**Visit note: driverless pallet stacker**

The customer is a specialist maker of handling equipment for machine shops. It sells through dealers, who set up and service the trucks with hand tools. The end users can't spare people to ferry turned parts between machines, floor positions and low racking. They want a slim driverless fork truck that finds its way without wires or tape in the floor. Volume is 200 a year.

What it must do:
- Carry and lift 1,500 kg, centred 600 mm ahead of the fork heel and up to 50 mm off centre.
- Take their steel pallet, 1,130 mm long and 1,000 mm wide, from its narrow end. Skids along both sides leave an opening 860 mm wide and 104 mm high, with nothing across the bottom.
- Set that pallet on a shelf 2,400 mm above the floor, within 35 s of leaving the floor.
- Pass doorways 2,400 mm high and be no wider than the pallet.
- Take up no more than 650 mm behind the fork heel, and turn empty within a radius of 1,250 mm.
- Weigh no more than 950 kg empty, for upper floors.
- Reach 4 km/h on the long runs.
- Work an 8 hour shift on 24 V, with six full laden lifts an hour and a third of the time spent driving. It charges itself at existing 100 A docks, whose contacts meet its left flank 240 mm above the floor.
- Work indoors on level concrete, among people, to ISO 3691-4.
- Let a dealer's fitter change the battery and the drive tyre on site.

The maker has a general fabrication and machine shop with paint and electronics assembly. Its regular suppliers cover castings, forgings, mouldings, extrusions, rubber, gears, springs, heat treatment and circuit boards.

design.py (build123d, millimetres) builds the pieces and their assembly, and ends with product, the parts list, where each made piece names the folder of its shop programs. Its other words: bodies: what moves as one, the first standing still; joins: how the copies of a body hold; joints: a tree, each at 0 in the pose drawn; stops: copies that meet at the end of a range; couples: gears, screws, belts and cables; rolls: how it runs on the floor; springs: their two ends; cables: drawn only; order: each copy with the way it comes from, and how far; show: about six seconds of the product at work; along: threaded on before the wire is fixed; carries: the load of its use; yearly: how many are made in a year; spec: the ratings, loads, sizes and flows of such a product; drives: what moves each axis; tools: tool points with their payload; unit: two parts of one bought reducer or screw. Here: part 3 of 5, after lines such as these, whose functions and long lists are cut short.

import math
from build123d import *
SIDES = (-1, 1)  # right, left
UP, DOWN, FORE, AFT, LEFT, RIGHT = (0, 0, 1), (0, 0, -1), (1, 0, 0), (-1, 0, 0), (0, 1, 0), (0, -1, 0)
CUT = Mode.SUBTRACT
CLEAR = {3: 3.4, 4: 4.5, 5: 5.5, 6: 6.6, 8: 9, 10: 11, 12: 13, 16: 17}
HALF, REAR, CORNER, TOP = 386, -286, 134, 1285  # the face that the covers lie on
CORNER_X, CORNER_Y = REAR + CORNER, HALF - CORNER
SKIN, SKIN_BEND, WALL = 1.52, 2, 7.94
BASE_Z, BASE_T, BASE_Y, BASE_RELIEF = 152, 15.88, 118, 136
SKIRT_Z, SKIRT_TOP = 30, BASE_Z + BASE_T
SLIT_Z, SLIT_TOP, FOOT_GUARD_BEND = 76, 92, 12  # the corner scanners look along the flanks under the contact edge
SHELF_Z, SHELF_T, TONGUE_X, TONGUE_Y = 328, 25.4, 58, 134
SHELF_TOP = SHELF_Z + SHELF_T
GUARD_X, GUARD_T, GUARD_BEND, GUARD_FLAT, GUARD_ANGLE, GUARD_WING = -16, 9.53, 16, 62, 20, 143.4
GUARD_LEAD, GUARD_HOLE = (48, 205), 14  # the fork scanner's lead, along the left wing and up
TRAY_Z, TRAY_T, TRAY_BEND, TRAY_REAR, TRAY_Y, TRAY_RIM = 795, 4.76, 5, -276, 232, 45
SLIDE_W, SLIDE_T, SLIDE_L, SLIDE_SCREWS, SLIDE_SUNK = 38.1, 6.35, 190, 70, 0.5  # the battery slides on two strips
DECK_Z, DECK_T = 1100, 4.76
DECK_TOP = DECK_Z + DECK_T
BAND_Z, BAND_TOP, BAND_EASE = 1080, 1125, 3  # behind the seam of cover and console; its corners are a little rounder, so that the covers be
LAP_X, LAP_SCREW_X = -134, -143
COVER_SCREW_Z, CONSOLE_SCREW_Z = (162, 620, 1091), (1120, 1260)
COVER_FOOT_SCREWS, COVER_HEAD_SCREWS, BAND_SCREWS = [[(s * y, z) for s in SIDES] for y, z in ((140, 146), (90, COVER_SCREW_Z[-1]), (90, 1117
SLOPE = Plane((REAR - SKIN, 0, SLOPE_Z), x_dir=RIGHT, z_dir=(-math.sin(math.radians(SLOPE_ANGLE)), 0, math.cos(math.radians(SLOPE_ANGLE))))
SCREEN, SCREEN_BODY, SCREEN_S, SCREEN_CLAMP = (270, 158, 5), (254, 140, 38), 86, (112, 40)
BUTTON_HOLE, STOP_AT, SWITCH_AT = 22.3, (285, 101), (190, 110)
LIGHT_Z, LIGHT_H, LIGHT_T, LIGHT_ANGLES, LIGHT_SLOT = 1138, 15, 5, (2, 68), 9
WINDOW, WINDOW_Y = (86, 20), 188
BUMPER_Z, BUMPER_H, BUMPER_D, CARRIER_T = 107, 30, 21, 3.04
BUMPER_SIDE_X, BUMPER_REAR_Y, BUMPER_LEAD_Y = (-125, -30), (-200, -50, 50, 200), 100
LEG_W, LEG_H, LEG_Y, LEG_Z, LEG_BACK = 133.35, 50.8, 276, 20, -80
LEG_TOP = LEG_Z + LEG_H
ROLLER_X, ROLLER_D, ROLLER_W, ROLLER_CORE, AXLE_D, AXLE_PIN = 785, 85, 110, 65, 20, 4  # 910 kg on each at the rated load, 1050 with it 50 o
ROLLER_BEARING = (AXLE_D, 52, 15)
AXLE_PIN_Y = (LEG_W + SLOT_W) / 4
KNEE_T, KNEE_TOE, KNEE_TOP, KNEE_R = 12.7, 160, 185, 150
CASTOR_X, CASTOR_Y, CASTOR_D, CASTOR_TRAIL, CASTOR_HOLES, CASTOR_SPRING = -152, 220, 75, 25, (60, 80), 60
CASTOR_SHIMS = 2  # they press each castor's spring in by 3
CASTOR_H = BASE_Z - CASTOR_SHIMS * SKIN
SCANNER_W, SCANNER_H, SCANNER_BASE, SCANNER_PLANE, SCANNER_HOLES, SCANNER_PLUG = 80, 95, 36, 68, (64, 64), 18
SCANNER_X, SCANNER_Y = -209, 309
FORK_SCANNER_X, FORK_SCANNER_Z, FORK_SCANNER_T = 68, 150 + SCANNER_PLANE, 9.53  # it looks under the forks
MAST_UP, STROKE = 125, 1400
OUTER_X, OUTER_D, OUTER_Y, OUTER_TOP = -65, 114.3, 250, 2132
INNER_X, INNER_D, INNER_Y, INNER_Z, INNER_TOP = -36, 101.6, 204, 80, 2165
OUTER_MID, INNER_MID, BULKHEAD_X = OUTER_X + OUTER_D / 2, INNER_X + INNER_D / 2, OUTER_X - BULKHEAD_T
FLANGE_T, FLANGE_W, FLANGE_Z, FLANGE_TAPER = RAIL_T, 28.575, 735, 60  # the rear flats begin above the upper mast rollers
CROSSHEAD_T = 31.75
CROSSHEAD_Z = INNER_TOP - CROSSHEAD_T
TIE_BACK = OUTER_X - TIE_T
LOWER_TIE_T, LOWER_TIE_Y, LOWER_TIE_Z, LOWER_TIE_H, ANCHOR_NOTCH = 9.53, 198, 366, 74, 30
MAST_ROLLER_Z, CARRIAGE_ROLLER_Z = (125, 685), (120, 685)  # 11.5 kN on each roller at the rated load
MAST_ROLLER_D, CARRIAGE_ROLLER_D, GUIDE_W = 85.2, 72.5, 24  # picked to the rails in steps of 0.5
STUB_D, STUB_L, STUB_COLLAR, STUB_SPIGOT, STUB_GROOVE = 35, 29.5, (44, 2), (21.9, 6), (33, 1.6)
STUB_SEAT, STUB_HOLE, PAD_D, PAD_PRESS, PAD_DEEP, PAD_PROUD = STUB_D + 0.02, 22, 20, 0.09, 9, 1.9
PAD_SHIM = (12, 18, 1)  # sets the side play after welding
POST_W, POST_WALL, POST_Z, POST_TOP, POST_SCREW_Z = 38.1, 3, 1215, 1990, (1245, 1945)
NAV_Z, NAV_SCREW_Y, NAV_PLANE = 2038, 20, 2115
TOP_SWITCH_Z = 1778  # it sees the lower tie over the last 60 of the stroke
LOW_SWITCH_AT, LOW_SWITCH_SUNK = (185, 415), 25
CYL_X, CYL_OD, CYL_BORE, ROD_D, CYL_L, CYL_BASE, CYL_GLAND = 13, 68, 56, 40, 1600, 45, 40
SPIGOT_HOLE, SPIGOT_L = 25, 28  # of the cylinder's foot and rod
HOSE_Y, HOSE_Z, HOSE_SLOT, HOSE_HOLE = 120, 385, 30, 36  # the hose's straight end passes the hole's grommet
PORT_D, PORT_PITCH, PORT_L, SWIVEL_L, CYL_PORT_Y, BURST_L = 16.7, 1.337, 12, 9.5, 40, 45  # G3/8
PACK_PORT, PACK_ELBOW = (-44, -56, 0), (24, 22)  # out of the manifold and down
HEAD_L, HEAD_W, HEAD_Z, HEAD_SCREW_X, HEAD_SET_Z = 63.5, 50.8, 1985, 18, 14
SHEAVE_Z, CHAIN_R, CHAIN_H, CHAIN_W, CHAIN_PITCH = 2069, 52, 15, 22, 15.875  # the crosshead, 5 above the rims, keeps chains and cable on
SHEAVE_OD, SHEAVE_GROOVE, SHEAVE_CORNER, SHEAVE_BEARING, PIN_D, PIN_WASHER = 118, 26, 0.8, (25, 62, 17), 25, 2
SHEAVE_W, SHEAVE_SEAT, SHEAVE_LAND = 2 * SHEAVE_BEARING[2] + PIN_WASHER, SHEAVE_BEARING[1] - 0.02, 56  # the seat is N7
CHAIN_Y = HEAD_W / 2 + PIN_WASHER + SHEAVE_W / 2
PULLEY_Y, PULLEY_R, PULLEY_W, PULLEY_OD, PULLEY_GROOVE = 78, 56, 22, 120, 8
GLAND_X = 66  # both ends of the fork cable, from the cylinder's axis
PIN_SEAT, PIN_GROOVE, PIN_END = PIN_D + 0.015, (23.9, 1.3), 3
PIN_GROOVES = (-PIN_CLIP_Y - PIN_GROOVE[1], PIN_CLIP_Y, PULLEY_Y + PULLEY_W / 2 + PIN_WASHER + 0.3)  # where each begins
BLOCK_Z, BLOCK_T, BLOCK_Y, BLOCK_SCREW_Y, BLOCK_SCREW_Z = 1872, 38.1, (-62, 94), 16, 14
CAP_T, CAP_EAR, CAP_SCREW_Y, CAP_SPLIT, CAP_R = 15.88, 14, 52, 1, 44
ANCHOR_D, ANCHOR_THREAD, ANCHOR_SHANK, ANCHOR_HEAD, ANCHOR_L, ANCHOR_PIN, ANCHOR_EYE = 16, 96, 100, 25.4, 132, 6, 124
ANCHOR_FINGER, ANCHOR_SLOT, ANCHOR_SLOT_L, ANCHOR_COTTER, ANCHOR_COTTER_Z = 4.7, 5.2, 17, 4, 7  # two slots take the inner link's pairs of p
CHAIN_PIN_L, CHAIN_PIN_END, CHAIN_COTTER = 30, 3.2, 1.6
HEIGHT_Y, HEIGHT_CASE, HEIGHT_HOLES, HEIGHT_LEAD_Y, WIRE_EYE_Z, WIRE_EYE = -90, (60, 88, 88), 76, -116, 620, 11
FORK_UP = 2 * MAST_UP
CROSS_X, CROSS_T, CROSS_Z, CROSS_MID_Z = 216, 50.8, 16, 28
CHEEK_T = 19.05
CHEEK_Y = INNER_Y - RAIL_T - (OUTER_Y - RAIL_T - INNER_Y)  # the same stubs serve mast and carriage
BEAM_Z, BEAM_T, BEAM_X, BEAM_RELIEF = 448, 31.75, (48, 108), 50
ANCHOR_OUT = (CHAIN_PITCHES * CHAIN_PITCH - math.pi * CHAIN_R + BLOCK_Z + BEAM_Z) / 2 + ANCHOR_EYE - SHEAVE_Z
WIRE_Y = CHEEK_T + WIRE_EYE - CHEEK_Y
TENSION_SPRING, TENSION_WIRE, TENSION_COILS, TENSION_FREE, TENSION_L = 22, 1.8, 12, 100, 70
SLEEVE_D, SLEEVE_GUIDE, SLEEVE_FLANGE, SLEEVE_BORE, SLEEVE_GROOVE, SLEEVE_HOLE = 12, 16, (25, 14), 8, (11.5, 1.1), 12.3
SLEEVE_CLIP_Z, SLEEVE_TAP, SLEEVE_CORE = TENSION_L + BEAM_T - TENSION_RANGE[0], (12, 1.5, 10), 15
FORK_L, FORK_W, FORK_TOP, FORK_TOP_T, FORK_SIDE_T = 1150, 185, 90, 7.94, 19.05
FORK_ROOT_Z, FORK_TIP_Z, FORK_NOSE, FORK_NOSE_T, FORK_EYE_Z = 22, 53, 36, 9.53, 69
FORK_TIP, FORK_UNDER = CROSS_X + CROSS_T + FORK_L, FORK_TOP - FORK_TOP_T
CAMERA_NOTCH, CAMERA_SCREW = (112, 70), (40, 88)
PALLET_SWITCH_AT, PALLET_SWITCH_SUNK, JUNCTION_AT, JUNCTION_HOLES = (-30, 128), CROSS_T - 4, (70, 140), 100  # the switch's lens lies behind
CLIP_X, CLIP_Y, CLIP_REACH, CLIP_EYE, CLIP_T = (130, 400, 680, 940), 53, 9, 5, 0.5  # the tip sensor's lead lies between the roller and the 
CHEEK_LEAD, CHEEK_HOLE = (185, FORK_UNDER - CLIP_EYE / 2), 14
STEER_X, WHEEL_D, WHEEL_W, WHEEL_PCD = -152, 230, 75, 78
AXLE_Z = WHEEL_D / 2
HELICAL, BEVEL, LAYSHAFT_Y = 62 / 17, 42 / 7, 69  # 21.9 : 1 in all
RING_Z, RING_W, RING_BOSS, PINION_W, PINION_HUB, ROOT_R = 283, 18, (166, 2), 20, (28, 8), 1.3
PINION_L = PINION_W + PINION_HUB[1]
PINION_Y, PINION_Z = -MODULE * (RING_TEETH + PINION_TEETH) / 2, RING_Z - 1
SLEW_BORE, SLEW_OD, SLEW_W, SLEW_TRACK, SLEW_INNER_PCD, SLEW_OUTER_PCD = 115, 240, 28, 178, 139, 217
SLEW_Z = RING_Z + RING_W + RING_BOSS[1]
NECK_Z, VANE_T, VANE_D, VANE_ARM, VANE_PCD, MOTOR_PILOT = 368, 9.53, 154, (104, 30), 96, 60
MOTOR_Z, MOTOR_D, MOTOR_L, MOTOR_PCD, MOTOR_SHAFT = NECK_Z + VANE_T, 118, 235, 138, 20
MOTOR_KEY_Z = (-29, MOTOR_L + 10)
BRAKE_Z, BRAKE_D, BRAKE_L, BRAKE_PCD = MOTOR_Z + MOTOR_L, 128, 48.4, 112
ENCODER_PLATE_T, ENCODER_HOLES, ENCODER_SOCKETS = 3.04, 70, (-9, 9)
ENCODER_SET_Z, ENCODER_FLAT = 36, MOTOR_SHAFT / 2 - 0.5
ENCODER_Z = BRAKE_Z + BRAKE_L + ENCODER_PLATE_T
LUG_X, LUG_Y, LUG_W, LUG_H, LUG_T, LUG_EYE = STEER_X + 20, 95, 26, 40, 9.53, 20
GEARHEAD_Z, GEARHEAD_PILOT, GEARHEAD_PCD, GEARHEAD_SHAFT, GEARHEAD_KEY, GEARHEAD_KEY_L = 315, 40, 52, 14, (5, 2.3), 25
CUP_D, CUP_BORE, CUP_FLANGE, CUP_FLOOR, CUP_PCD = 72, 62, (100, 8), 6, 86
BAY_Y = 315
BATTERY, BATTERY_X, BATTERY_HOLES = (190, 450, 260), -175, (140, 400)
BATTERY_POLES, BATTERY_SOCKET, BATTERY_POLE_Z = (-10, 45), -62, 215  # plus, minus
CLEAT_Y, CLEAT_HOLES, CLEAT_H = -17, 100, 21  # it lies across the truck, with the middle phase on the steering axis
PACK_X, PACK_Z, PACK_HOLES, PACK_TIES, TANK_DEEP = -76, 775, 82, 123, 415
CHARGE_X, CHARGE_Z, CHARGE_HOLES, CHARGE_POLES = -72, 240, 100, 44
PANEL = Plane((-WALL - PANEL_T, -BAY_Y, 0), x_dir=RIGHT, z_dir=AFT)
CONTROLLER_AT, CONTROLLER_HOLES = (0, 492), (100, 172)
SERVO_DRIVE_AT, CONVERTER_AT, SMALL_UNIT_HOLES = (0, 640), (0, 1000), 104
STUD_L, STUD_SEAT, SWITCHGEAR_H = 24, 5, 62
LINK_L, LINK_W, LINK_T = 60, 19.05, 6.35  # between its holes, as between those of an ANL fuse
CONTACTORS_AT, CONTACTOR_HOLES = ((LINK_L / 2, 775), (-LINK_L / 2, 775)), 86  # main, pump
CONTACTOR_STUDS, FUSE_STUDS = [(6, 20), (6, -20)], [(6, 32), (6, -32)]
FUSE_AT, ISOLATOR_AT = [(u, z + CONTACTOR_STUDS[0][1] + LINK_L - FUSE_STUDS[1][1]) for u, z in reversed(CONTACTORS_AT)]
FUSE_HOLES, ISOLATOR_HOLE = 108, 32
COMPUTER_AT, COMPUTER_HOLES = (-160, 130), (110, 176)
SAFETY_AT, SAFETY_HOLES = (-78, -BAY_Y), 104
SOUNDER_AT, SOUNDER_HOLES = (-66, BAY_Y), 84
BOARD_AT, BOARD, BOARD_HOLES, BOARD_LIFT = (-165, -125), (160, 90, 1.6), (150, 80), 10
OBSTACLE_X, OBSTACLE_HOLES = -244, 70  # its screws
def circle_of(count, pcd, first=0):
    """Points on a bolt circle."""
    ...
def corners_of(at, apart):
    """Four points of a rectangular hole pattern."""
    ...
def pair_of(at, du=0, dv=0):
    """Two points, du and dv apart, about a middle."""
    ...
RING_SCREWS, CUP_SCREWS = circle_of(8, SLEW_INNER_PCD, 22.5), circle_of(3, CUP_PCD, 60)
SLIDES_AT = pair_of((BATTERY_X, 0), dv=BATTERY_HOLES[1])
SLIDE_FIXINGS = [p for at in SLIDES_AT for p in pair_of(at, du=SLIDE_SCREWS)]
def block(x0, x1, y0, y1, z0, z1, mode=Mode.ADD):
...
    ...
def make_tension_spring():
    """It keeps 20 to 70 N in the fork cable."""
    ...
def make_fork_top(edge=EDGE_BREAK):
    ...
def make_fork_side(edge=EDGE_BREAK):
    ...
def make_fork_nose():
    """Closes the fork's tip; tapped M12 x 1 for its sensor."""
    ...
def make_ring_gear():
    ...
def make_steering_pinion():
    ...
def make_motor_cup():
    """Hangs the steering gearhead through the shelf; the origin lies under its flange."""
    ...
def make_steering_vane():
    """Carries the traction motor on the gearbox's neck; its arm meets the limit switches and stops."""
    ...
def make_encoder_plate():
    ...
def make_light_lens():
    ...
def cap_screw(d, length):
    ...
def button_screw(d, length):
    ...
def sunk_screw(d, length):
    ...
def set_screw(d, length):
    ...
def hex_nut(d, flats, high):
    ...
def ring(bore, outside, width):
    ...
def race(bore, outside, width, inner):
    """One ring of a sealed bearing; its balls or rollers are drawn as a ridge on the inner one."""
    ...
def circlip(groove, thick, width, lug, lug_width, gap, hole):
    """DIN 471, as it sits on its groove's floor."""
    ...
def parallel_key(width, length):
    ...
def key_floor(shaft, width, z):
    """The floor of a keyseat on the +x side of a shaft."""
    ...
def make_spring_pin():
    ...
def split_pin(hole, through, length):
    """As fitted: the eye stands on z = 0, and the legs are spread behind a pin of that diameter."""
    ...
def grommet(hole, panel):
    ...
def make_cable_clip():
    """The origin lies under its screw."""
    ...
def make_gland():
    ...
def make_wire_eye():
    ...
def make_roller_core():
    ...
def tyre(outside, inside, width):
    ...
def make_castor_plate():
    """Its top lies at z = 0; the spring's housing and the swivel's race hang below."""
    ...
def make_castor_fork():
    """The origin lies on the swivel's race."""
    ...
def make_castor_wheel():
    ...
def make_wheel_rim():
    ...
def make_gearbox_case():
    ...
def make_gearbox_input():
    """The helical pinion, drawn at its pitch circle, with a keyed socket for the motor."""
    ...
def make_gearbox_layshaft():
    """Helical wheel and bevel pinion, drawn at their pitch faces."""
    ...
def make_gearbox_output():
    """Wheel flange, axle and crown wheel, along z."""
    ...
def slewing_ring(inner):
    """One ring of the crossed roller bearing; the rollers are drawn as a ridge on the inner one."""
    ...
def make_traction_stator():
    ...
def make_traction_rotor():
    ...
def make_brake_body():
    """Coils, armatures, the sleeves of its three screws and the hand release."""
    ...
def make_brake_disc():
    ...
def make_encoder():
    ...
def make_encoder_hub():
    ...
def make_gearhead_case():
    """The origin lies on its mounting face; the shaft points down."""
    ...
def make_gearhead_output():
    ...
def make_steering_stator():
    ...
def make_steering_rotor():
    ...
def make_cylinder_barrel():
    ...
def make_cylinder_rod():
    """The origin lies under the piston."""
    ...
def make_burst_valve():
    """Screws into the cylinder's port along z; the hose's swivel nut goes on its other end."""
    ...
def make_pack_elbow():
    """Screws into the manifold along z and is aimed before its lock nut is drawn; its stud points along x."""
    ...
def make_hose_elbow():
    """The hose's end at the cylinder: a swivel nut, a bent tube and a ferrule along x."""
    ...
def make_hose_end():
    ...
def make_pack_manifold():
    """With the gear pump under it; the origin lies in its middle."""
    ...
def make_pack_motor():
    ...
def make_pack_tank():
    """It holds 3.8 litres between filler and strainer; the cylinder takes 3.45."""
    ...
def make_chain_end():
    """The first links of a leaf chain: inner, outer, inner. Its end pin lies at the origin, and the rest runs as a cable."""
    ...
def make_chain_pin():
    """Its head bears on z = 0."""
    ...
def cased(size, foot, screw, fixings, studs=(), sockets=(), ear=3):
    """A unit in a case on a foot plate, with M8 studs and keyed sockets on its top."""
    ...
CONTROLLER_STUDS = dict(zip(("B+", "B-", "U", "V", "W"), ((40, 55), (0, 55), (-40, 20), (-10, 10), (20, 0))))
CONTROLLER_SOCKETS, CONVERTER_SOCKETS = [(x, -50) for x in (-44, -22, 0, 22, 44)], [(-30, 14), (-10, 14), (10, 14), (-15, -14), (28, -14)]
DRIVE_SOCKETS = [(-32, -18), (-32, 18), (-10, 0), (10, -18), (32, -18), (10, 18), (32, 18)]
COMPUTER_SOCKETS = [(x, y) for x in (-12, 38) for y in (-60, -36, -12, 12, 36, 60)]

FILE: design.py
JUNCTION_SOCKETS = [(-3, 18), *[(x, -14) for x in (-30, -10, 10, 30)]]
SAFETY_SOCKETS = {name: (17 * (i - 2), 22 * j - 33) for j, row in enumerate((
    ("supply", "torque off", "brake", "right scanner", "steering torque off"), ("main contactor", "pump contactor", "speed", "steering angle", "height"),
    ("right stop", "left stop", "key", "edge", "left scanner"), ("pump in", "valve in", "valve", "computer", "fork scanner"))) for i, name in enumerate(row)}
BRANCH_SOCKETS = [(14 * (k - 2.5), 0) for k in range(6)]


def make_traction_controller():
    return cased((112, 156, 60), (116, 188), 5, corners_of((0, 0), CONTROLLER_HOLES), CONTROLLER_STUDS.values(), CONTROLLER_SOCKETS)


def make_steering_drive():
    return cased((88, 72, 36), (116, 60), 5, pair_of((0, 0), du=SMALL_UNIT_HOLES), sockets=DRIVE_SOCKETS)


def make_converter():
    return cased((88, 64, 36), (116, 50), 5, pair_of((0, 0), du=SMALL_UNIT_HOLES), sockets=CONVERTER_SOCKETS)


def make_contactor():
    return cased((50, 68, SWITCHGEAR_H), (30, 98), 5, pair_of((0, 0), dv=CONTACTOR_HOLES), CONTACTOR_STUDS, [(-14, 0)])


def make_fuse():
    return cased((44, 90, SWITCHGEAR_H), (24, 120), 5, pair_of((0, 0), dv=FUSE_HOLES), FUSE_STUDS)


def make_pump_fuse():
    with BuildPart() as fuse:
        with BuildSketch():
            RectangleRounded(LINK_L + 20, 19, 3)
            holes(8.5, pair_of((0, 0), du=LINK_L))
        extrude(amount=1)
        block(-16, 16, -11, 11, -3, 5)
    return fuse.part


def make_branch_fuses():
    return cased((88, 30, 30), (116, 20), 5, pair_of((0, 0), du=SMALL_UNIT_HOLES), sockets=BRANCH_SOCKETS)


def make_isolator():
    with BuildPart() as isolator:
        add(cased((56, 90, SWITCHGEAR_H), (30, 120), 5, pair_of((0, 0), dv=FUSE_HOLES), FUSE_STUDS))
        rod(ISOLATOR_HOLE - 2, (0, 0, 0), DOWN, -PANEL.origin.X + 2)
        block(-14, 14, -4, 4, PANEL.origin.X - 16, PANEL.origin.X)  # its handle stands outside the front plate
    return isolator.part


def make_computer():
    with BuildPart() as computer:
        add(cased((130, 160, 42), (126, 190), 4, corners_of((0, 0), COMPUTER_HOLES), sockets=COMPUTER_SOCKETS))
        for x in (-58, -50, -42, -34, 5, 13, 21, 56):  # fins
            block(x - 1.5, x + 1.5, -74, 74, 42, 47)
    return computer.part


def make_safety_controller():
    return cased((88, 90, 56), (116, 40), 4, pair_of((0, 0), du=SAFETY_HOLES), sockets=SAFETY_SOCKETS.values())


def make_sounder():
    with BuildPart() as sounder:
        add(cased((50, 66, 62), (30, 96), 4, pair_of((0, 0), dv=SOUNDER_HOLES), sockets=[(-10, 0)]))
        taper(50, 16, (25, 0, 33), AFT, 16, CUT)  # its horn faces the vents
    return sounder.part


def make_junction_box():
    return cased((84, 60, 38), (112, 30), 5, pair_of((0, 0), du=JUNCTION_HOLES), sockets=JUNCTION_SOCKETS)


def make_battery():
    half = BATTERY[1] / 2
    with BuildPart() as battery:
        block(-BATTERY[0] / 2, BATTERY[0] / 2, -half, half, 0, BATTERY[2])
        fillet(battery.edges().filter_by(Axis.Z), 6)
        block(-BATTERY[0] / 2 - 1, BATTERY[0] / 2 - 1, -half + 8, half - 8, BATTERY[2] - 25, BATTERY[2] + 2)  # lid
        for side in SIDES:  # load terminals on the right, charging terminals on the left
            for x in BATTERY_POLES:
                rod(24, (x, side * half, BATTERY_POLE_Z), (0, side, 0), 8)
            for y in (-50, 50):
                block(-BATTERY[0] / 2 - 7, -BATTERY[0] / 2, side * 120 + y - 4, side * 120 + y + 4, 150, 166)
            block(-BATTERY[0] / 2 - 9, -BATTERY[0] / 2 - 4, side * 120 - 54, side * 120 + 54, 150, 166)  # handle
        rod(16, (BATTERY_SOCKET, half, BATTERY_POLE_Z), LEFT, 8)  # socket of its protection board
        for x, y in corners_of((0, 0), BATTERY_HOLES):
            rod(8, (x, y, 0), UP, 16, CUT)
    return battery.part


def make_charging_base():
    with BuildPart() as base:
        with BuildSketch():
            RectangleRounded(90, CHARGE_HOLES + 20, 6)
        extrude(amount=12)
        for x, y in pair_of((0, 0), dv=CHARGE_POLES):
            rod(21, (x, y, 0), DOWN, 10)
            rod(8, (x, y, -10), UP, 22, CUT)
            block(-38, 38, y - 14, y + 14, 9, 12, CUT)
        with Locations(*[(x, y, 12) for x, y in pair_of((0, 0), dv=CHARGE_HOLES)]):
            CounterBoreHole(CLEAR[5] / 2, 5, 6)
    return base.part


def make_charging_pad():
    with BuildPart() as pad:
        block(-38, 38, -14, 14, 9, 14)
        chamfer(pad.edges().group_by(Axis.Z)[-1], 1.5)
        rod(8, (0, 0, 9), DOWN, 31)
    return pad.part


def make_scanner():
    """The origin lies on its mounting face."""
    with BuildPart() as scanner:
        with BuildSketch():
            RectangleRounded(SCANNER_W, SCANNER_W, 10)
            holes(CLEAR[5], corners_of((0, 0), SCANNER_HOLES))
        extrude(amount=SCANNER_BASE)
        rod(70, (0, 0, 0), UP, SCANNER_PLANE - 14)
        taper(60, 70, (0, 0, SCANNER_PLANE - 14), UP, 28)  # its window
        rod(72, (0, 0, SCANNER_H), DOWN, SCANNER_H - SCANNER_PLANE - 14)
        chamfer(scanner.edges().group_by(Axis.Z)[-1], 4)
        rod(SCANNER_PLUG - 4, (0, 0, 0), DOWN, BASE_T + 4)  # socket
    return scanner.part


def make_obstacle_sensor():
    """The origin lies on the deck, between its screws."""
    face, z = REAR - OBSTACLE_X, LIGHT_Z - DECK_TOP
    with BuildPart() as sensor:
        block(face + WALL + 1, -8, -45, 45, 0, z + 12)
        block(face, -8, -45, 45, z - 12, z + 12)
        block(face - SKIN, face, 1 - WINDOW[0] / 2, WINDOW[0] / 2 - 1, z + 1 - WINDOW[1] / 2, z - 1 + WINDOW[1] / 2)
        block(-8, 6, -42, 42, 0, 3)
        rod(12, (-20, 0, z + 12), UP, 5)  # socket
        for x, y in pair_of((0, 0), dv=OBSTACLE_HOLES):
            rod(CLEAR[4], (x, y, 0), UP, 3, CUT)
    return sensor.part


def make_navigation_sensor():
    """It sweeps a level plane through the box's slots, 220 degrees about the rear but for the two corners; the origin lies on the top tie, between its screws."""
    plane = NAV_PLANE - NAV_Z
    with BuildPart() as sensor:
        block(-64, 0, -30, 30, 14, plane - 17)
        fillet(sensor.edges().filter_by(Axis.Z), 5)
        taper(56, 46, (-34, 0, plane - 17), UP, 40)  # its window
        block(-3, 0, -27, 27, -8, 16)
        rod(14, (-28, 0, 14), DOWN, 10)  # socket
        for side in SIDES:
            rod(CLEAR[5], (0, side * NAV_SCREW_Y, 0), AFT, 3, CUT)
    return sensor.part


def make_pallet_camera():
    """It looks along +x through the cross plate's notch; the origin lies on the plate's back, between its screws."""
    top = CAMERA_NOTCH[1] - CAMERA_SCREW[1] - 3
    with BuildPart() as camera:
        block(-14, CROSS_T - 6, -52, 52, top - 32, top)
        fillet(camera.edges().filter_by(Axis.X), 5)
        block(-3, 0, -47, 47, top - 2, 8)
        for y in (-34, 0, 34):
            rod(16, (CROSS_T - 6, y, top - 16), FORE, 2)
        rod(14, (-14, 20, top - 16), AFT, 8)  # socket
        for side in SIDES:
            rod(CLEAR[5], (0, side * CAMERA_SCREW[0], 0), AFT, 3, CUT)
    return camera.part


def make_height_sensor():
    with BuildPart() as sensor:
        add(cased(HEIGHT_CASE, (HEIGHT_HOLES + 14, 40), 6, pair_of((0, 0), du=HEIGHT_HOLES)))
        for side in SIDES:  # a socket for each channel
            rod(11, (-HEIGHT_CASE[0] / 2, HEIGHT_LEAD_Y - HEIGHT_Y + side * 6, HOSE_Z - SHELF_TOP), AFT, 6)
        taper(12, 6, (0, WIRE_Y - HEIGHT_Y, HEIGHT_CASE[2]), UP, 16)  # the wire's outlet
    return sensor.part


def barrel_sensor(d, sunk, proud):
    """A threaded sensor with its lock nut, which lies on z = 0; the barrel passes down through the plate."""
    with BuildPart() as sensor:
        rod(d, (0, 0, -sunk), UP, sunk + proud)
        extrude(hexagon(d + 5), 4)
    return sensor.part


def make_screen():
    with BuildPart() as screen:
        with BuildSketch():
            RectangleRounded(*SCREEN[:2], 5)
        extrude(amount=SCREEN[2])
        chamfer(screen.edges().group_by(Axis.Z)[-1], 2)
        with BuildSketch():
            RectangleRounded(*SCREEN_BODY[:2], 3)
        extrude(amount=-SCREEN_BODY[2])
        block(-122, 122, -68, 68, SCREEN[2] - 3, SCREEN[2], CUT)
        for x, y in corners_of((0, 0), [2 * v for v in SCREEN_CLAMP]):
            rod(4, (x, y, -SCREEN_BODY[2]), UP, 10, CUT)
    return screen.part


def make_screen_frame():
    with BuildPart() as frame:
        block(-122, 122, -68, 68, SCREEN[2] - 3, SCREEN[2] - 0.5)
        block(-108, 108, -58, 58, 0, SCREEN[2], CUT)
        block(-113, 113, -63, 63, 0, SCREEN[2] - 1, CUT)
    return frame.part


def make_screen_glass():
    with BuildPart() as glass:
        block(-111, 111, -61, 61, SCREEN[2] - 3, SCREEN[2] - 1.5)
    return glass.part


def make_screen_gasket():
    with BuildPart() as gasket:
        block(-111, 111, -61, 61, SCREEN[2] - 1.5, SCREEN[2] - 0.8)
        block(-108.5, 108.5, -58.5, 58.5, 0, SCREEN[2], CUT)
    return gasket.part


def make_screen_clamp():
    back, edge = -SCREEN_BODY[2], SCREEN_BODY[0] / 2
    with BuildPart() as clamp:
        block(SCREEN_CLAMP[0] - 8, edge + 5, -50, 50, back - 2, back)
        block(edge + 2, edge + 5, -50, 50, back, -SKIN)
        for side in SIDES:
            rod(CLEAR[4], (SCREEN_CLAMP[0], side * SCREEN_CLAMP[1], back), DOWN, 2, CUT)
    return clamp.part


def panel_switch(collar, high):
    """The collar and threaded body of a switch for a 22 mm hole."""
    with BuildPart() as switch:
        rod(22, (0, 0, 0), DOWN, 16)
        rod(19, (0, 0, -16), DOWN, 24)  # contacts
        taper(collar, collar - 5, (0, 0, 0), UP, high)
    return switch.part


def make_stop_head():
    with BuildPart() as head:
        rod(20, (0, 0, 9), UP, 8)
        rod(36, (0, 0, 17), UP, 11)
        fillet(head.edges().group_by(Axis.Z)[-1], 6)
    return head.part


def make_key_switch():
    with BuildPart() as switch:
        add(panel_switch(26, 5))
        block(-1, 1, -4, 4, 5, 14)
        rod(18, (-1.2, 0, 20), FORE, 2.4)  # the key's bow
    return switch.part


def make_start_switch():
    with BuildPart() as switch:
        add(panel_switch(26, 5))
        taper(5, 8, (0, 0, 5), UP, 22)  # lever
    return switch.part


def make_antenna():
    with BuildPart() as antenna:
        rod(40, (0, 0, 0), UP, 9)
        fillet(antenna.edges().group_by(Axis.Z)[-1], 5)
        rod(12, (0, 0, 0), DOWN, 12)
    return antenna.part


def make_light_strip():
    with BuildPart() as strip:
        extrude(corner_arc(CORNER - 4, CORNER, LIGHT_ANGLES), 7, both=True)
    return strip.part


def make_contact_edge():
    """A hollow rubber profile; its foot bridges the carrier's screw heads."""
    foot, h = CORNER + CARRIER_T, BUMPER_H / 2
    with BuildPart() as edge:
        with BuildLine() as path:
            FilletPolyline(*[(x, s * (CORNER_Y + foot)) for x, s in ((0, -1), (CORNER_X - foot, -1), (CORNER_X - foot, 1), (0, 1))], radius=foot)
        with BuildSketch(Plane((0, -CORNER_Y - foot, 0), x_dir=RIGHT, z_dir=AFT)) as section:
            patch(0, BUMPER_D, -h, h)
            fillet(section.vertices().group_by(Axis.X)[-1], 13)
            patch(0, 3.5, -6, 6, CUT)
            holes(11, [(12, 0)])
        sweep(path=path.wire())
    return edge.part


# Cargo

PALLET_X, PALLET_L, PALLET_HALF, PALLET_BEAM, PALLET_DECK = 290, 1130, 500, 62, 24
PALLET_FOOT, PALLET_PAD = 104, (100, 16)  # 14 more than the lowered forks need
PALLET_SEATS = ((770, 420), (730, 210), (1020, 160), (1020, -250), (385, -165))
WORKPIECES = ((630, -410), (534, -180), (392, -150), (1060, -420), (568, 272))


def make_pallet():
    """The origin lies on the forks, at its near end."""
    runner = PALLET_PAD[1] - PALLET_FOOT
    with BuildPart() as pallet:
        block(0, PALLET_L, -PALLET_HALF, PALLET_HALF, 0, PALLET_BEAM)
        block(40, PALLET_L - 40, 40 - PALLET_HALF, PALLET_HALF - 40, 0, PALLET_BEAM, CUT)
        for x0, x1 in ((0, 435), (680, PALLET_L)):
            block(x0, x1, -PALLET_HALF, PALLET_HALF, PALLET_BEAM, PALLET_BEAM + PALLET_DECK)
        for x, y in PALLET_SEATS:
            rod(70, (x, y, PALLET_BEAM), UP, PALLET_DECK, CUT)
        for side in SIDES:
            y0, y1 = side * PALLET_HALF, side * (PALLET_HALF - 70)
            block(0, PALLET_L, y0, y1, runner, runner + 22)
            for k in range(3):
                for length, z0, z1 in ((36, runner, 0), (PALLET_PAD[0], -PALLET_FOOT, runner)):  # post and pad
                    x = k * (PALLET_L - length) / 2
                    block(x, x + length, y0, y1, z0, z1)
    return pallet.part


def make_workpiece():
    with BuildPart() as piece:
        rod(135, (0, 0, 0), UP, 72)
        rod(66, (0, 0, 72), UP, 12)
        block(-24, 24, -24, 24, 84, 152)
        rod(28, (-24, 0, 122), FORE, 48, CUT)
    return piece.part


# Places. The mast stands MAST_UP above closed, and the forks twice as far.

def facing(point, way, across=None):
    """A place whose z axis points that way."""
    return Location(Plane(point, x_dir=across, z_dir=way))


def spot(place, *point):
    return tuple((place * Pos(*point)).position)


MAST, CARRIAGE, DRIVE = Pos(0, 0, MAST_UP), Pos(0, 0, FORK_UP), Pos(STEER_X, 0, 0)
TURNED, OVER = Rot(0, 0, 180), Rot(180, 0, 0)
ON_PANEL, ON_SLOPE = Location(PANEL), Location(SLOPE) * Pos(0, 0, SKIN)
ON_SCREEN = ON_SLOPE * Pos(0, SCREEN_S)
ON_CYLINDER, ON_BLOCK, ON_BEAM = Pos(CYL_X, 0, SHELF_TOP), Pos(CYL_X, 0, BLOCK_Z), CARRIAGE * Pos(CYL_X, 0, BEAM_Z)
ON_HEAD, ON_CROSSHEAD, ON_PIN = MAST * Pos(CYL_X, 0, HEAD_Z), MAST * Pos(CYL_X, 0, CROSSHEAD_Z), MAST * facing((CYL_X, 0, SHEAVE_Z), LEFT, FORE)
ON_AXLE, ON_MOTOR, ON_BRAKE, ON_ENCODER = DRIVE * facing((0, 0, AXLE_Z), LEFT, FORE), DRIVE * Pos(0, 0, MOTOR_Z), DRIVE * Pos(0, 0, BRAKE_Z), DRIVE * Pos(0, 0, ENCODER_Z)
ON_CUP, ON_GEARHEAD, ON_PINION = DRIVE * Pos(0, PINION_Y, SHELF_TOP), DRIVE * Pos(0, PINION_Y, GEARHEAD_Z), DRIVE * Location((0, PINION_Y, PINION_Z), (0, 0, -90))
ON_PACK, ON_BATTERY = Pos(PACK_X, BAY_Y, PACK_Z), Pos(BATTERY_X, 0, TRAY_Z + TRAY_T + SLIDE_T)
ON_CHARGE, ON_BOARD = facing((CHARGE_X, HALF, CHARGE_Z), LEFT, AFT), Location((*BOARD_AT, DECK_TOP + BOARD_LIFT), (0, 0, 90))
ON_JUNCTION, ON_CAMERA = CARRIAGE * facing((CROSS_X, *JUNCTION_AT), AFT, RIGHT), CARRIAGE * Pos(CROSS_X, 0, CAMERA_SCREW[1])
ON_CLEAT = Location((STEER_X, CLEAT_Y, TRAY_Z - CLEAT_H), (0, 0, -90))
ON_GUARD, ON_SLEEVE = Pos(GUARD_X, 0, SKIRT_Z), ON_BEAM * Pos(GLAND_X, PULLEY_Y, -TENSION_L)
ON_PORT, ON_PACK_PORT = facing((CYL_X, CYL_PORT_Y, HOSE_Z), LEFT, AFT), ON_PACK * facing(PACK_PORT, RIGHT, DOWN)
HOSE_ELBOW, HOSE_END = ON_PORT * Pos(0, 0, BURST_L + PORT_L - SWIVEL_L), ON_PACK_PORT * facing((PACK_ELBOW[1], 0, PACK_ELBOW[0]), FORE)
GUARD_WAY, ON_WIRE_EYE = ON_GUARD * Location(on_wing(1, *GUARD_LEAD)) * Pos(0, 0, -GUARD_T), CARRIAGE * facing((CYL_X, CHEEK_T - CHEEK_Y, WIRE_EYE_Z), LEFT, UP)

ROLLER_AXES = [facing((ROLLER_X, s * LEG_Y, ROLLER_D / 2), LEFT, UP) for s in SIDES]
ROLLER_BEARINGS = [axis * Pos(0, 0, z) for axis in ROLLER_AXES for z in (-ROLLER_W / 2, ROLLER_W / 2 - ROLLER_BEARING[2])]
CASTORS = [Pos(CASTOR_X, s * CASTOR_Y, CASTOR_H) for s in SIDES]
CASTOR_AXES = [castor * facing((-CASTOR_TRAIL, 0, CASTOR_D / 2 - CASTOR_H), LEFT) for castor in CASTORS]
SCANNERS = [*[Location((SCANNER_X, s * SCANNER_Y, BASE_Z), (0, 0, 45)) * OVER for s in SIDES], Pos(FORK_SCANNER_X, 0, FORK_SCANNER_Z) * OVER]
MAST_STUBS = [MAST * facing((OUTER_MID, s * INNER_Y, z), (0, s, 0), FORE) for s in SIDES for z in MAST_ROLLER_Z]
CARRIAGE_STUBS = [CARRIAGE * facing((INNER_MID, s * CHEEK_Y, z), (0, s, 0), FORE) for s in SIDES for z in CARRIAGE_ROLLER_Z]
SHEAVE_BEARINGS = [ON_PIN * Pos(0, 0, s * CHAIN_Y + z) for s in SIDES for z in (-SHEAVE_W / 2, PIN_WASHER / 2)]
PIN_WASHERS = [s * CHAIN_Y + z for s in SIDES for z in (-SHEAVE_W / 2 - PIN_WASHER, -PIN_WASHER / 2, SHEAVE_W / 2)] + [PIN_GROOVES[-1] - PIN_WASHER]
ANCHOR_SEATS = [(place * Pos(x, s * CHAIN_Y), t) for place, x, t in ((ON_BLOCK, -CHAIN_R, BLOCK_T), (ON_BEAM, CHAIN_R, BEAM_T)) for s in SIDES]

ANCHORS = [seat * Pos(0, 0, -ANCHOR_OUT) for seat, _ in ANCHOR_SEATS]
CHAIN_PINS = [anchor * facing((0, s * ANCHOR_HEAD / 2, ANCHOR_EYE), (0, s, 0), FORE) for anchor, s in zip(ANCHORS, 2 * SIDES)]
GLANDS = [ON_BLOCK * Pos(-GLAND_X, PULLEY_Y, BLOCK_T), ON_SLEEVE * Pos(0, 0, -SLEEVE_FLANGE[1]) * OVER]
STEERING_SWITCHES = [facing((LUG_X + LUG_T, s * LUG_Y, SHELF_TOP + LUG_EYE), FORE) for s in SIDES]
TIP_SENSORS = [CARRIAGE * facing((FORK_TIP - FORK_NOSE, s * LEG_Y, FORK_EYE_Z), FORE, LEFT) for s in SIDES]
CLIPS = [CARRIAGE * facing((CROSS_X + x, s * LEG_Y - CLIP_Y, FORK_UNDER), DOWN, RIGHT) for s in SIDES for x in CLIP_X]
# copper links from the fuse to the isolator and on to the main contactor; the pump's fuse lies between the contactors
*LINKS, PUMP_FUSE = [ON_PANEL * Location((at[0] + u, at[1] + v, SWITCHGEAR_H + STUD_SEAT), (0, 0, turn)) * Pos(LINK_L / 2) for at, (u, v), turn in (
    (FUSE_AT, FUSE_STUDS[0], 0), (CONTACTORS_AT[0], CONTACTOR_STUDS[0], 90), (CONTACTORS_AT[1], CONTACTOR_STUDS[1], 0))]
STUD_NUTS = [*[place * Pos(s * LINK_L / 2, 0, t) for place, t in zip((*LINKS, PUMP_FUSE), (LINK_T, LINK_T, 1)) for s in SIDES],
             *[ON_PANEL * Pos(*at) * Pos(*stud, SWITCHGEAR_H + STUD_SEAT) for at, stud in ((FUSE_AT, FUSE_STUDS[1]), (CONTACTORS_AT[1], CONTACTOR_STUDS[0]))]]
LOW_SWITCH, TOP_SWITCH, PALLET_SWITCH = facing((BULKHEAD_X, *LOW_SWITCH_AT), AFT), facing((TIE_BACK, 0, TOP_SWITCH_Z), FORE), CARRIAGE * facing((CROSS_X, *PALLET_SWITCH_AT), AFT)
STOP_BUTTONS = [ON_SLOPE * Pos(-s * STOP_AT[0], STOP_AT[1]) for s in SIDES]
KEY_SWITCH, START_SWITCH = [ON_SLOPE * Pos(-s * SWITCH_AT[0], SWITCH_AT[1]) for s in SIDES]


def wall_screws(proud, side_points, rear_points=()):
    """Screws round the body, on something that stands proud of it: right side, left side, rear."""
    return [facing((x, s * (HALF + proud), z), (0, s, 0)) for s in SIDES for x, z in side_points] + [facing((REAR - proud, y, z), AFT) for y, z in rear_points]


COVER_SCREWS = wall_screws(SKIN, [(LAP_SCREW_X, z) for z in COVER_SCREW_Z], COVER_FOOT_SCREWS + COVER_HEAD_SCREWS)
CONSOLE_SCREWS = wall_screws(SKIN, [(LAP_SCREW_X, z) for z in CONSOLE_SCREW_Z], BAND_SCREWS)
BUMPER_SCREWS = wall_screws(CARRIER_T, [(x, BUMPER_Z) for x in BUMPER_SIDE_X], [(y, BUMPER_Z) for y in BUMPER_REAR_Y])

if __name__ == "__main__":
    leg, knee, base_plate, outer_rail, stop_lug = make_leg(), make_knee(), make_base_plate(), make_outer_rail(), make_stop_lug()
    rail_flange, stub, pad, cheek = make_rail_flange(), make_roller_stub(), make_thrust_pad(), make_carriage_cheek()
    fork_top, fork_side, fork_nose, axle = make_fork_top(), make_fork_side(), make_fork_nose(), make_roller_axle()
    sheave, anchor, chain_end, chain_pin, lens = make_sheave(), make_chain_anchor(), make_chain_end(), make_chain_pin(), make_light_lens()
    stub_clip, pin_clip = circlip(STUB_GROOVE[0], 1.5, 3.9, 5.6, 5, 5, 2.5), circlip(PIN_GROOVE[0], 1.2, 3, 4.4, 4, 4.2, 2)
    m4x8, m5x8, m5x12, m6x20, m8x20, button = cap_screw(4, 8), cap_screw(5, 8), cap_screw(5, 12), cap_screw(6, 20), cap_screw(8, 20), button_screw(5, 8)
    assembly = Compound(children=[
        *[Location((ROLLER_X, s * LEG_Y, LEG_Z)) * leg for s in SIDES],  # Leg
        *[Location((0, s * (OUTER_Y + KNEE_T / 2), LEG_TOP)) * knee for s in SIDES],  # Knee
        Location((0, 0, BASE_Z + BASE_T)) * OVER * base_plate,  # Base plate-1
        Location((0, 0, BASE_Z)) * base_plate,  # Base plate-2
        Location((0, 0, SKIRT_Z)) * make_skirt(),  # Skirt-1
        *[Location((0, 0, (SKIRT_Z + SLIT_Z) / 2)) * turn * make_foot_guard() for turn in (OVER, Rot())],  # Foot guard
        Location((0, WALL / 2 - HALF, 0)) * make_right_side_plate(),  # Right side plate-1
        Location((0, HALF - WALL / 2, 0)) * make_left_side_plate(),  # Left side plate-1
        Location((0, -BAY_Y, 0)) * make_right_front_plate(),  # Right front plate-1
        Location((0, BAY_Y, 0)) * make_left_front_plate(),  # Left front plate-1
        Location((STEER_X, 0, SHELF_Z)) * make_drive_shelf(),  # Drive shelf-1
        Location((BULKHEAD_X, 0, 0)) * make_bulkhead(),  # Bulkhead-1
        ON_GUARD * make_wheel_guard(),  # Wheel guard-1
        Location((0, 0, FORK_SCANNER_Z)) * make_scanner_shelf(),  # Scanner shelf-1
        *[Location((LUG_X, s * LUG_Y, SHELF_TOP)) * stop_lug for s in SIDES],  # Stop lug
        Location((0, 0, TRAY_Z)) * make_battery_tray(),  # Battery tray-1
        Location((0, 0, DECK_Z)) * make_top_deck(),  # Top deck-1
        *[Location((0, 0, z)) * make_cover_rail() for z in (BAND_Z, SHELF_TOP - (BAND_TOP - BAND_Z))],  # Cover rail
        Location((OUTER_MID, -OUTER_Y, LEG_TOP)) * outer_rail,  # Outer rail-1
        Location((OUTER_MID, OUTER_Y, LEG_TOP)) * TURNED * outer_rail,  # Outer rail-2
        Location((TIE_BACK, 0, 0)) * make_top_tie(),  # Top tie-1
        Location((OUTER_X, 0, BLOCK_Z + BLOCK_T)) * make_anchor_ledge(),  # Anchor ledge-1
        Location((TIE_BACK, 0, POST_SCREW_Z[0])) * make_post_pad(),  # Post pad-1

        *[axis * axle for axis in ROLLER_AXES],  # Roller axle
        *[axis * make_roller_core() for axis in ROLLER_AXES],  # Roller core
        *[axis * tyre(ROLLER_D, ROLLER_CORE, ROLLER_W) for axis in ROLLER_AXES],  # Roller tyre
        *[place * race(*ROLLER_BEARING, True) for place in ROLLER_BEARINGS],  # Roller bearing inner ring
        *[place * race(*ROLLER_BEARING, False) for place in ROLLER_BEARINGS],  # Roller bearing outer ring
        *[axis * Pos(0, 0, z) * ring(AXLE_D, 28, 1) for axis in ROLLER_AXES for z in (-ROLLER_W / 2 - 1, ROLLER_W / 2)],  # Roller shim
        *[Location((ROLLER_X, s * LEG_Y + AXLE_PIN_Y, LEG_TOP - 8)) * make_spring_pin() for s in SIDES],  # Axle pin
        *[place * Pos(0, 0, k * SKIN) * make_castor_shim() for k in range(CASTOR_SHIMS) for place in CASTORS],  # Castor shim
        *[place * make_castor_plate() for place in CASTORS],  # Castor plate
        *[place * Pos(0, 0, -CASTOR_SPRING) * make_castor_fork() for place in CASTORS],  # Castor fork
        *[axis * make_castor_wheel() for axis in CASTOR_AXES],  # Castor wheel
        *[place * Pos(x, y, -6) * OVER * m8x20 for place in CASTORS for x, y in corners_of((0, 0), CASTOR_HOLES)],  # Castor screw
        *[place * make_scanner() for place in SCANNERS],  # Safety scanner
        *[place * Pos(x, y, SCANNER_BASE) * cap_screw(5, 45) for place in SCANNERS for x, y in corners_of((0, 0), SCANNER_HOLES)],  # Scanner screw
        GUARD_WAY * grommet(GUARD_HOLE, GUARD_T),  # Guard grommet-1

        DRIVE * make_gearbox_case(),  # Gearbox case-1
        DRIVE * make_gearbox_input(),  # Gearbox input-1
        DRIVE * Pos(0, LAYSHAFT_Y) * make_gearbox_layshaft(),  # Gearbox layshaft-1
        ON_AXLE * make_gearbox_output(),  # Gearbox output-1
        ON_AXLE * Pos(0, 0, 44) * ring(38.6, 62, 5),  # Gearbox seal-1
        *[ON_AXLE * Pos(0, 0, z) * ring(40.04, 62, 15) for z in (50, 95)],  # Gearbox bearing
        ON_AXLE * make_wheel_rim(),  # Wheel rim-1
        ON_AXLE * tyre(WHEEL_D, 190, WHEEL_W),  # Wheel tyre-1
        *[ON_AXLE * Pos(x, y, 20) * OVER * cap_screw(10, 20) for x, y in circle_of(5, WHEEL_PCD)],  # Wheel screw
        DRIVE * Pos(0, 0, RING_Z) * make_ring_gear(),  # Ring gear-1
        DRIVE * Pos(0, 0, SLEW_Z) * slewing_ring(True),  # Steering bearing inner ring-1
        DRIVE * Pos(0, 0, SLEW_Z) * slewing_ring(False),  # Steering bearing outer ring-1
        *[DRIVE * Pos(x, y, SLEW_Z + SLEW_W - 8.6) * cap_screw(8, 55) for x, y in RING_SCREWS],  # Ring gear screw
        *[DRIVE * Pos(x, y, SHELF_TOP) * cap_screw(10, 45) for x, y in circle_of(6, SLEW_OUTER_PCD)],  # Steering bearing screw
        DRIVE * Pos(0, 0, NECK_Z) * make_steering_vane(),  # Steering vane-1
        *[ON_MOTOR * Pos(x, y) * sunk_screw(6, 20) for x, y in circle_of(6, VANE_PCD)],  # Vane screw
        ON_MOTOR * make_traction_stator(),  # Traction stator-1
        ON_MOTOR * make_traction_rotor(),  # Traction rotor-1
        *[ON_MOTOR * Location(key_floor(MOTOR_SHAFT, 6, z)) * parallel_key(6, 14) for z in MOTOR_KEY_Z],  # Motor key
        *[ON_MOTOR * Pos(x, y, 12) * m8x20 for x, y in circle_of(4, MOTOR_PCD, 45)],  # Motor screw
        ON_BRAKE * make_brake_body(),  # Brake body-1
        ON_BRAKE * make_brake_disc(),  # Brake disc-1
        ON_BRAKE * Pos(0, 0, BRAKE_L) * make_encoder_plate(),  # Encoder plate-1
        *[ON_ENCODER * Pos(x, y) * cap_screw(6, 60) for x, y in circle_of(3, BRAKE_PCD, 90)],  # Brake screw
        ON_ENCODER * make_encoder(),  # Encoder-1
        ON_ENCODER * make_encoder_hub(),  # Encoder hub-1
        ON_ENCODER * facing((ENCODER_FLAT + 6, 0, ENCODER_SET_Z), FORE) * set_screw(4, 6),  # Encoder set screw-1
        *[ON_ENCODER * Pos(x, y, 2) * cap_screw(3, 5) for x, y in circle_of(2, ENCODER_HOLES)],  # Encoder screw
        ON_CUP * make_motor_cup(),  # Motor cup-1
        *[ON_CUP * Pos(x, y, CUP_FLANGE[1]) * m6x20 for x, y in CUP_SCREWS],  # Cup screw
        ON_GEARHEAD * make_gearhead_case(),  # Gearhead case-1
        ON_GEARHEAD * Rot(0, 0, -90) * make_gearhead_output(),  # Gearhead output-1
        ON_GEARHEAD * make_steering_stator(),  # Steering stator-1
        ON_GEARHEAD * make_steering_rotor(),  # Steering rotor-1
        *[ON_GEARHEAD * Pos(x, y, -CUP_FLOOR) * OVER * cap_screw(5, 16) for x, y in circle_of(4, GEARHEAD_PCD, 45)],  # Gearhead screw
        ON_PINION * make_steering_pinion(),  # Steering pinion-1
        ON_PINION * Location(key_floor(GEARHEAD_SHAFT, GEARHEAD_KEY[0], PINION_L / 2)) * parallel_key(GEARHEAD_KEY[0], GEARHEAD_KEY_L),  # Pinion key-1
        ON_PINION * OVER * ring(5.5, 20, 1.5),  # Pinion washer-1
        ON_PINION * OVER * Pos(0, 0, 1.5) * m5x12,  # Pinion screw-1
        *[place * barrel_sensor(12, LUG_T - 1, 30) for place in STEERING_SWITCHES],  # Steering switch

        ON_CYLINDER * make_cylinder_barrel(),  # Cylinder barrel-1
        MAST * ON_CYLINDER * Pos(0, 0, CYL_BASE) * make_cylinder_rod(),  # Cylinder rod-1
        Location((CYL_X, 0, SHELF_Z)) * OVER * ring(10.5, 36, 3),  # Foot washer-1
        Location((CYL_X, 0, SHELF_Z - 3)) * OVER * cap_screw(10, 20),  # Foot screw-1
        ON_PORT * make_burst_valve(),  # Burst valve-1
        HOSE_ELBOW * make_hose_elbow(),  # Hose elbow-1
        Location((CYL_X, HEIGHT_Y, SHELF_TOP)) * make_height_sensor(),  # Height sensor-1
        *[Location((x, y, SHELF_TOP + 3)) * m6x20 for x, y in pair_of((CYL_X, HEIGHT_Y), du=HEIGHT_HOLES)],  # Height sensor screw
        MAST * Pos(INNER_MID, -INNER_Y, INNER_Z) * make_right_inner_rail(),  # Right inner rail-1
        MAST * Pos(INNER_MID, INNER_Y, INNER_Z) * TURNED * make_left_inner_rail(),  # Left inner rail-1
        *[MAST * Pos(INNER_X + FLANGE_T / 2, s * (INNER_Y + FLANGE_W / 2), FLANGE_Z) * turn * rail_flange for s, turn in zip(SIDES, (TURNED, Rot()))],  # Rail flange
        *[MAST * Pos(INNER_X + INNER_D - FLANGE_T / 2, s * (INNER_Y + FLANGE_W / 2), INNER_Z) * make_front_flange() for s in SIDES],  # Front flange
        ON_CROSSHEAD * make_crosshead(),  # Crosshead-1
        MAST * Pos(INNER_X - LOWER_TIE_T, 0, LOWER_TIE_Z) * make_lower_tie(),  # Lower tie-1
        *[place * stub for place in MAST_STUBS + CARRIAGE_STUBS],  # Roller stub
        *[place * Pos(0, 0, STUB_L - PAD_DEEP) * ring(*PAD_SHIM) for place in MAST_STUBS + CARRIAGE_STUBS],  # Pad shim
        *[place * Pos(0, 0, STUB_L - PAD_DEEP + PAD_SHIM[2]) * pad for place in MAST_STUBS + CARRIAGE_STUBS],  # Thrust pad
        *[place * Pos(0, 0, STUB_COLLAR[1]) * race(STUB_D, MAST_ROLLER_D, GUIDE_W, True) for place in MAST_STUBS],  # Mast roller inner ring
        *[place * Pos(0, 0, STUB_COLLAR[1]) * race(STUB_D, MAST_ROLLER_D, GUIDE_W, False) for place in MAST_STUBS],  # Mast roller
        *[place * Pos(0, 0, STUB_COLLAR[1]) * race(STUB_D, CARRIAGE_ROLLER_D, GUIDE_W, True) for place in CARRIAGE_STUBS],  # Carriage roller inner ring
        *[place * Pos(0, 0, STUB_COLLAR[1]) * race(STUB_D, CARRIAGE_ROLLER_D, GUIDE_W, False) for place in CARRIAGE_STUBS],  # Carriage roller
        *[place * Pos(0, 0, STUB_COLLAR[1] + GUIDE_W + 0.05) * stub_clip for place in MAST_STUBS + CARRIAGE_STUBS],  # Stub circlip
        ON_HEAD * make_sheave_head(),  # Sheave head-1
        ON_HEAD * facing(((SPIGOT_HOLE - 0.2) / 2 + 16, 0, HEAD_SET_Z), FORE) * set_screw(8, 16),  # Rod set screw-1
        *[ON_CROSSHEAD * Pos(s * HEAD_SCREW_X, 0, CROSSHEAD_T) * sunk_screw(10, 50) for s in SIDES],  # Head screw
        ON_PIN * make_sheave_pin(),  # Sheave pin-1
        *[ON_PIN * Pos(0, 0, s * CHAIN_Y) * sheave for s in SIDES],  # Sheave
        *[place * race(*SHEAVE_BEARING, True) for place in SHEAVE_BEARINGS],  # Sheave bearing inner ring
        *[place * race(*SHEAVE_BEARING, False) for place in SHEAVE_BEARINGS],  # Sheave bearing outer ring
        *[ON_PIN * Pos(0, 0, z) * ring(PIN_D + 0.1, 35, PIN_WASHER) for z in PIN_WASHERS],  # Pin washer
        *[ON_PIN * Pos(0, 0, z + 0.05) * pin_clip for z in PIN_GROOVES],  # Pin circlip
        ON_PIN * Pos(0, 0, PULLEY_Y) * make_cable_pulley(),  # Cable pulley-1
        ON_BLOCK * make_anchor_block(),  # Anchor block-1
        *[facing((TIE_BACK, s * BLOCK_SCREW_Y, BLOCK_Z + BLOCK_SCREW_Z), AFT) * sunk_screw(12, 40) for s in SIDES],  # Block screw
        ON_BLOCK * Pos(0, 0, BLOCK_T / 2) * make_cylinder_cap(),  # Cylinder cap-1
        *[ON_BLOCK * facing((CAP_SPLIT + CAP_EAR, s * CAP_SCREW_Y, BLOCK_T / 2), FORE) * cap_screw(8, 30) for s in SIDES],  # Cap screw
        *[place * anchor for place in ANCHORS],  # Chain anchor
        *[seat * OVER * hex_nut(16, 24, 14.8) for seat, t in ANCHOR_SEATS],  # Anchor nut
        *[seat * Pos(0, 0, t) * hex_nut(16, 24, 8) for seat, t in ANCHOR_SEATS],  # Anchor lock nut
        *[place * Pos(0, 0, ANCHOR_EYE) * chain_end for place in ANCHORS],  # Chain end
        *[place * chain_pin for place in CHAIN_PINS],  # Chain pin
        *[place * facing((ANCHOR_PIN / 2, 0, CHAIN_PIN_END - CHAIN_PIN_L), FORE, LEFT) * split_pin(CHAIN_COTTER, ANCHOR_PIN, 12) for place in CHAIN_PINS],  # Chain split pin
        *[place * facing((ANCHOR_D / 2, 0, ANCHOR_COTTER_Z), FORE, LEFT) * split_pin(ANCHOR_COTTER, ANCHOR_D, 25) for place in ANCHORS],  # Anchor split pin
        *[place * make_gland() for place in GLANDS],  # Cable gland
        LOW_SWITCH * barrel_sensor(12, LOW_SWITCH_SUNK, 25),  # Mast low switch-1
        TOP_SWITCH * barrel_sensor(18, 15, 35),  # Mast top switch-1

        CARRIAGE * Pos(CROSS_X, 0, 0) * make_cross_plate(),  # Cross plate-1
        *[CARRIAGE * Pos(0, s * (CHEEK_Y - CHEEK_T / 2)) * cheek for s in SIDES],  # Carriage cheek
        ON_BEAM * make_chain_beam(),  # Chain beam-1
        ON_SLEEVE * make_tension_sleeve(),  # Tension sleeve-1
        ON_SLEEVE * make_tension_spring(),  # Tension spring-1
        ON_SLEEVE * Pos(0, 0, SLEEVE_CLIP_Z) * circlip(SLEEVE_GROOVE[0], 1, 1.8, 3.3, 3.4, 3.3, 1.7),  # Sleeve circlip-1
        ON_WIRE_EYE * make_wire_eye(),  # Wire eye-1
        *[CARRIAGE * Pos(CROSS_X, s * LEG_Y, FORK_UNDER) * fork_top for s in SIDES],  # Fork top
        *[CARRIAGE * Pos(CROSS_X, s * LEG_Y + t * (FORK_W - FORK_SIDE_T) / 2) * fork_side for s in SIDES for t in SIDES],  # Fork side
        *[CARRIAGE * Pos(FORK_TIP - FORK_NOSE, s * LEG_Y) * fork_nose for s in SIDES],  # Fork nose
        *[place * barrel_sensor(12, 38, 14) for place in TIP_SENSORS],  # Fork tip sensor
        *[place * make_cable_clip() for place in CLIPS],  # Cable clip
        *[place * Pos(0, 0, CLIP_T) * button_screw(4, 8) for place in CLIPS],  # Clip screw
        *[CARRIAGE * facing((CHEEK_LEAD[0], s * (CHEEK_Y - CHEEK_T), CHEEK_LEAD[1]), (0, s, 0)) * grommet(CHEEK_HOLE, CHEEK_T) for s in SIDES],  # Cheek grommet
        PALLET_SWITCH * barrel_sensor(18, PALLET_SWITCH_SUNK, 22),  # Pallet switch-1
        ON_CAMERA * make_pallet_camera(),  # Pallet camera-1
        ON_JUNCTION * make_junction_box(),  # Junction box-1
        *[CARRIAGE * facing((CROSS_X - 3, y, z), AFT) * m5x12 for y, z in pair_of((0, CAMERA_SCREW[1]), du=2 * CAMERA_SCREW[0]) + pair_of(JUNCTION_AT, du=JUNCTION_HOLES)],  # Carriage screw

        ON_PACK * make_pack_manifold(),  # Pump and manifold-1
        ON_PACK * make_pack_motor(),  # Pump motor-1
        ON_PACK * make_pack_tank(),  # Oil tank-1
        *[ON_PACK * Pos(s * PACK_TIES / 2, 0, 38) * cap_screw(6, 80) for s in SIDES],  # Pack tie screw
        ON_PACK_PORT * make_pack_elbow(),  # Pack elbow-1
        HOSE_END * make_hose_end(),  # Hose end-1
        *[facing((0, y, z), FORE) * cap_screw(10, 20) for y, z in pair_of((BAY_Y, PACK_Z), du=PACK_HOLES)],  # Pack screw
        ON_BATTERY * make_battery(),  # Battery-1
        *[Location((x, y, TRAY_Z)) * OVER * m8x20 for x, y in corners_of((BATTERY_X, 0), BATTERY_HOLES)],  # Battery screw
        *[Location((x, y, TRAY_Z + TRAY_T)) * make_battery_slide() for x, y in SLIDES_AT],  # Battery slide
        *[Location((x, y, TRAY_Z + TRAY_T + SLIDE_T - SLIDE_SUNK)) * sunk_screw(5, 10) for x, y in SLIDE_FIXINGS],  # Slide screw
        Location((0, 0, TRAY_Z)) * make_battery_stop(),  # Battery stop-1
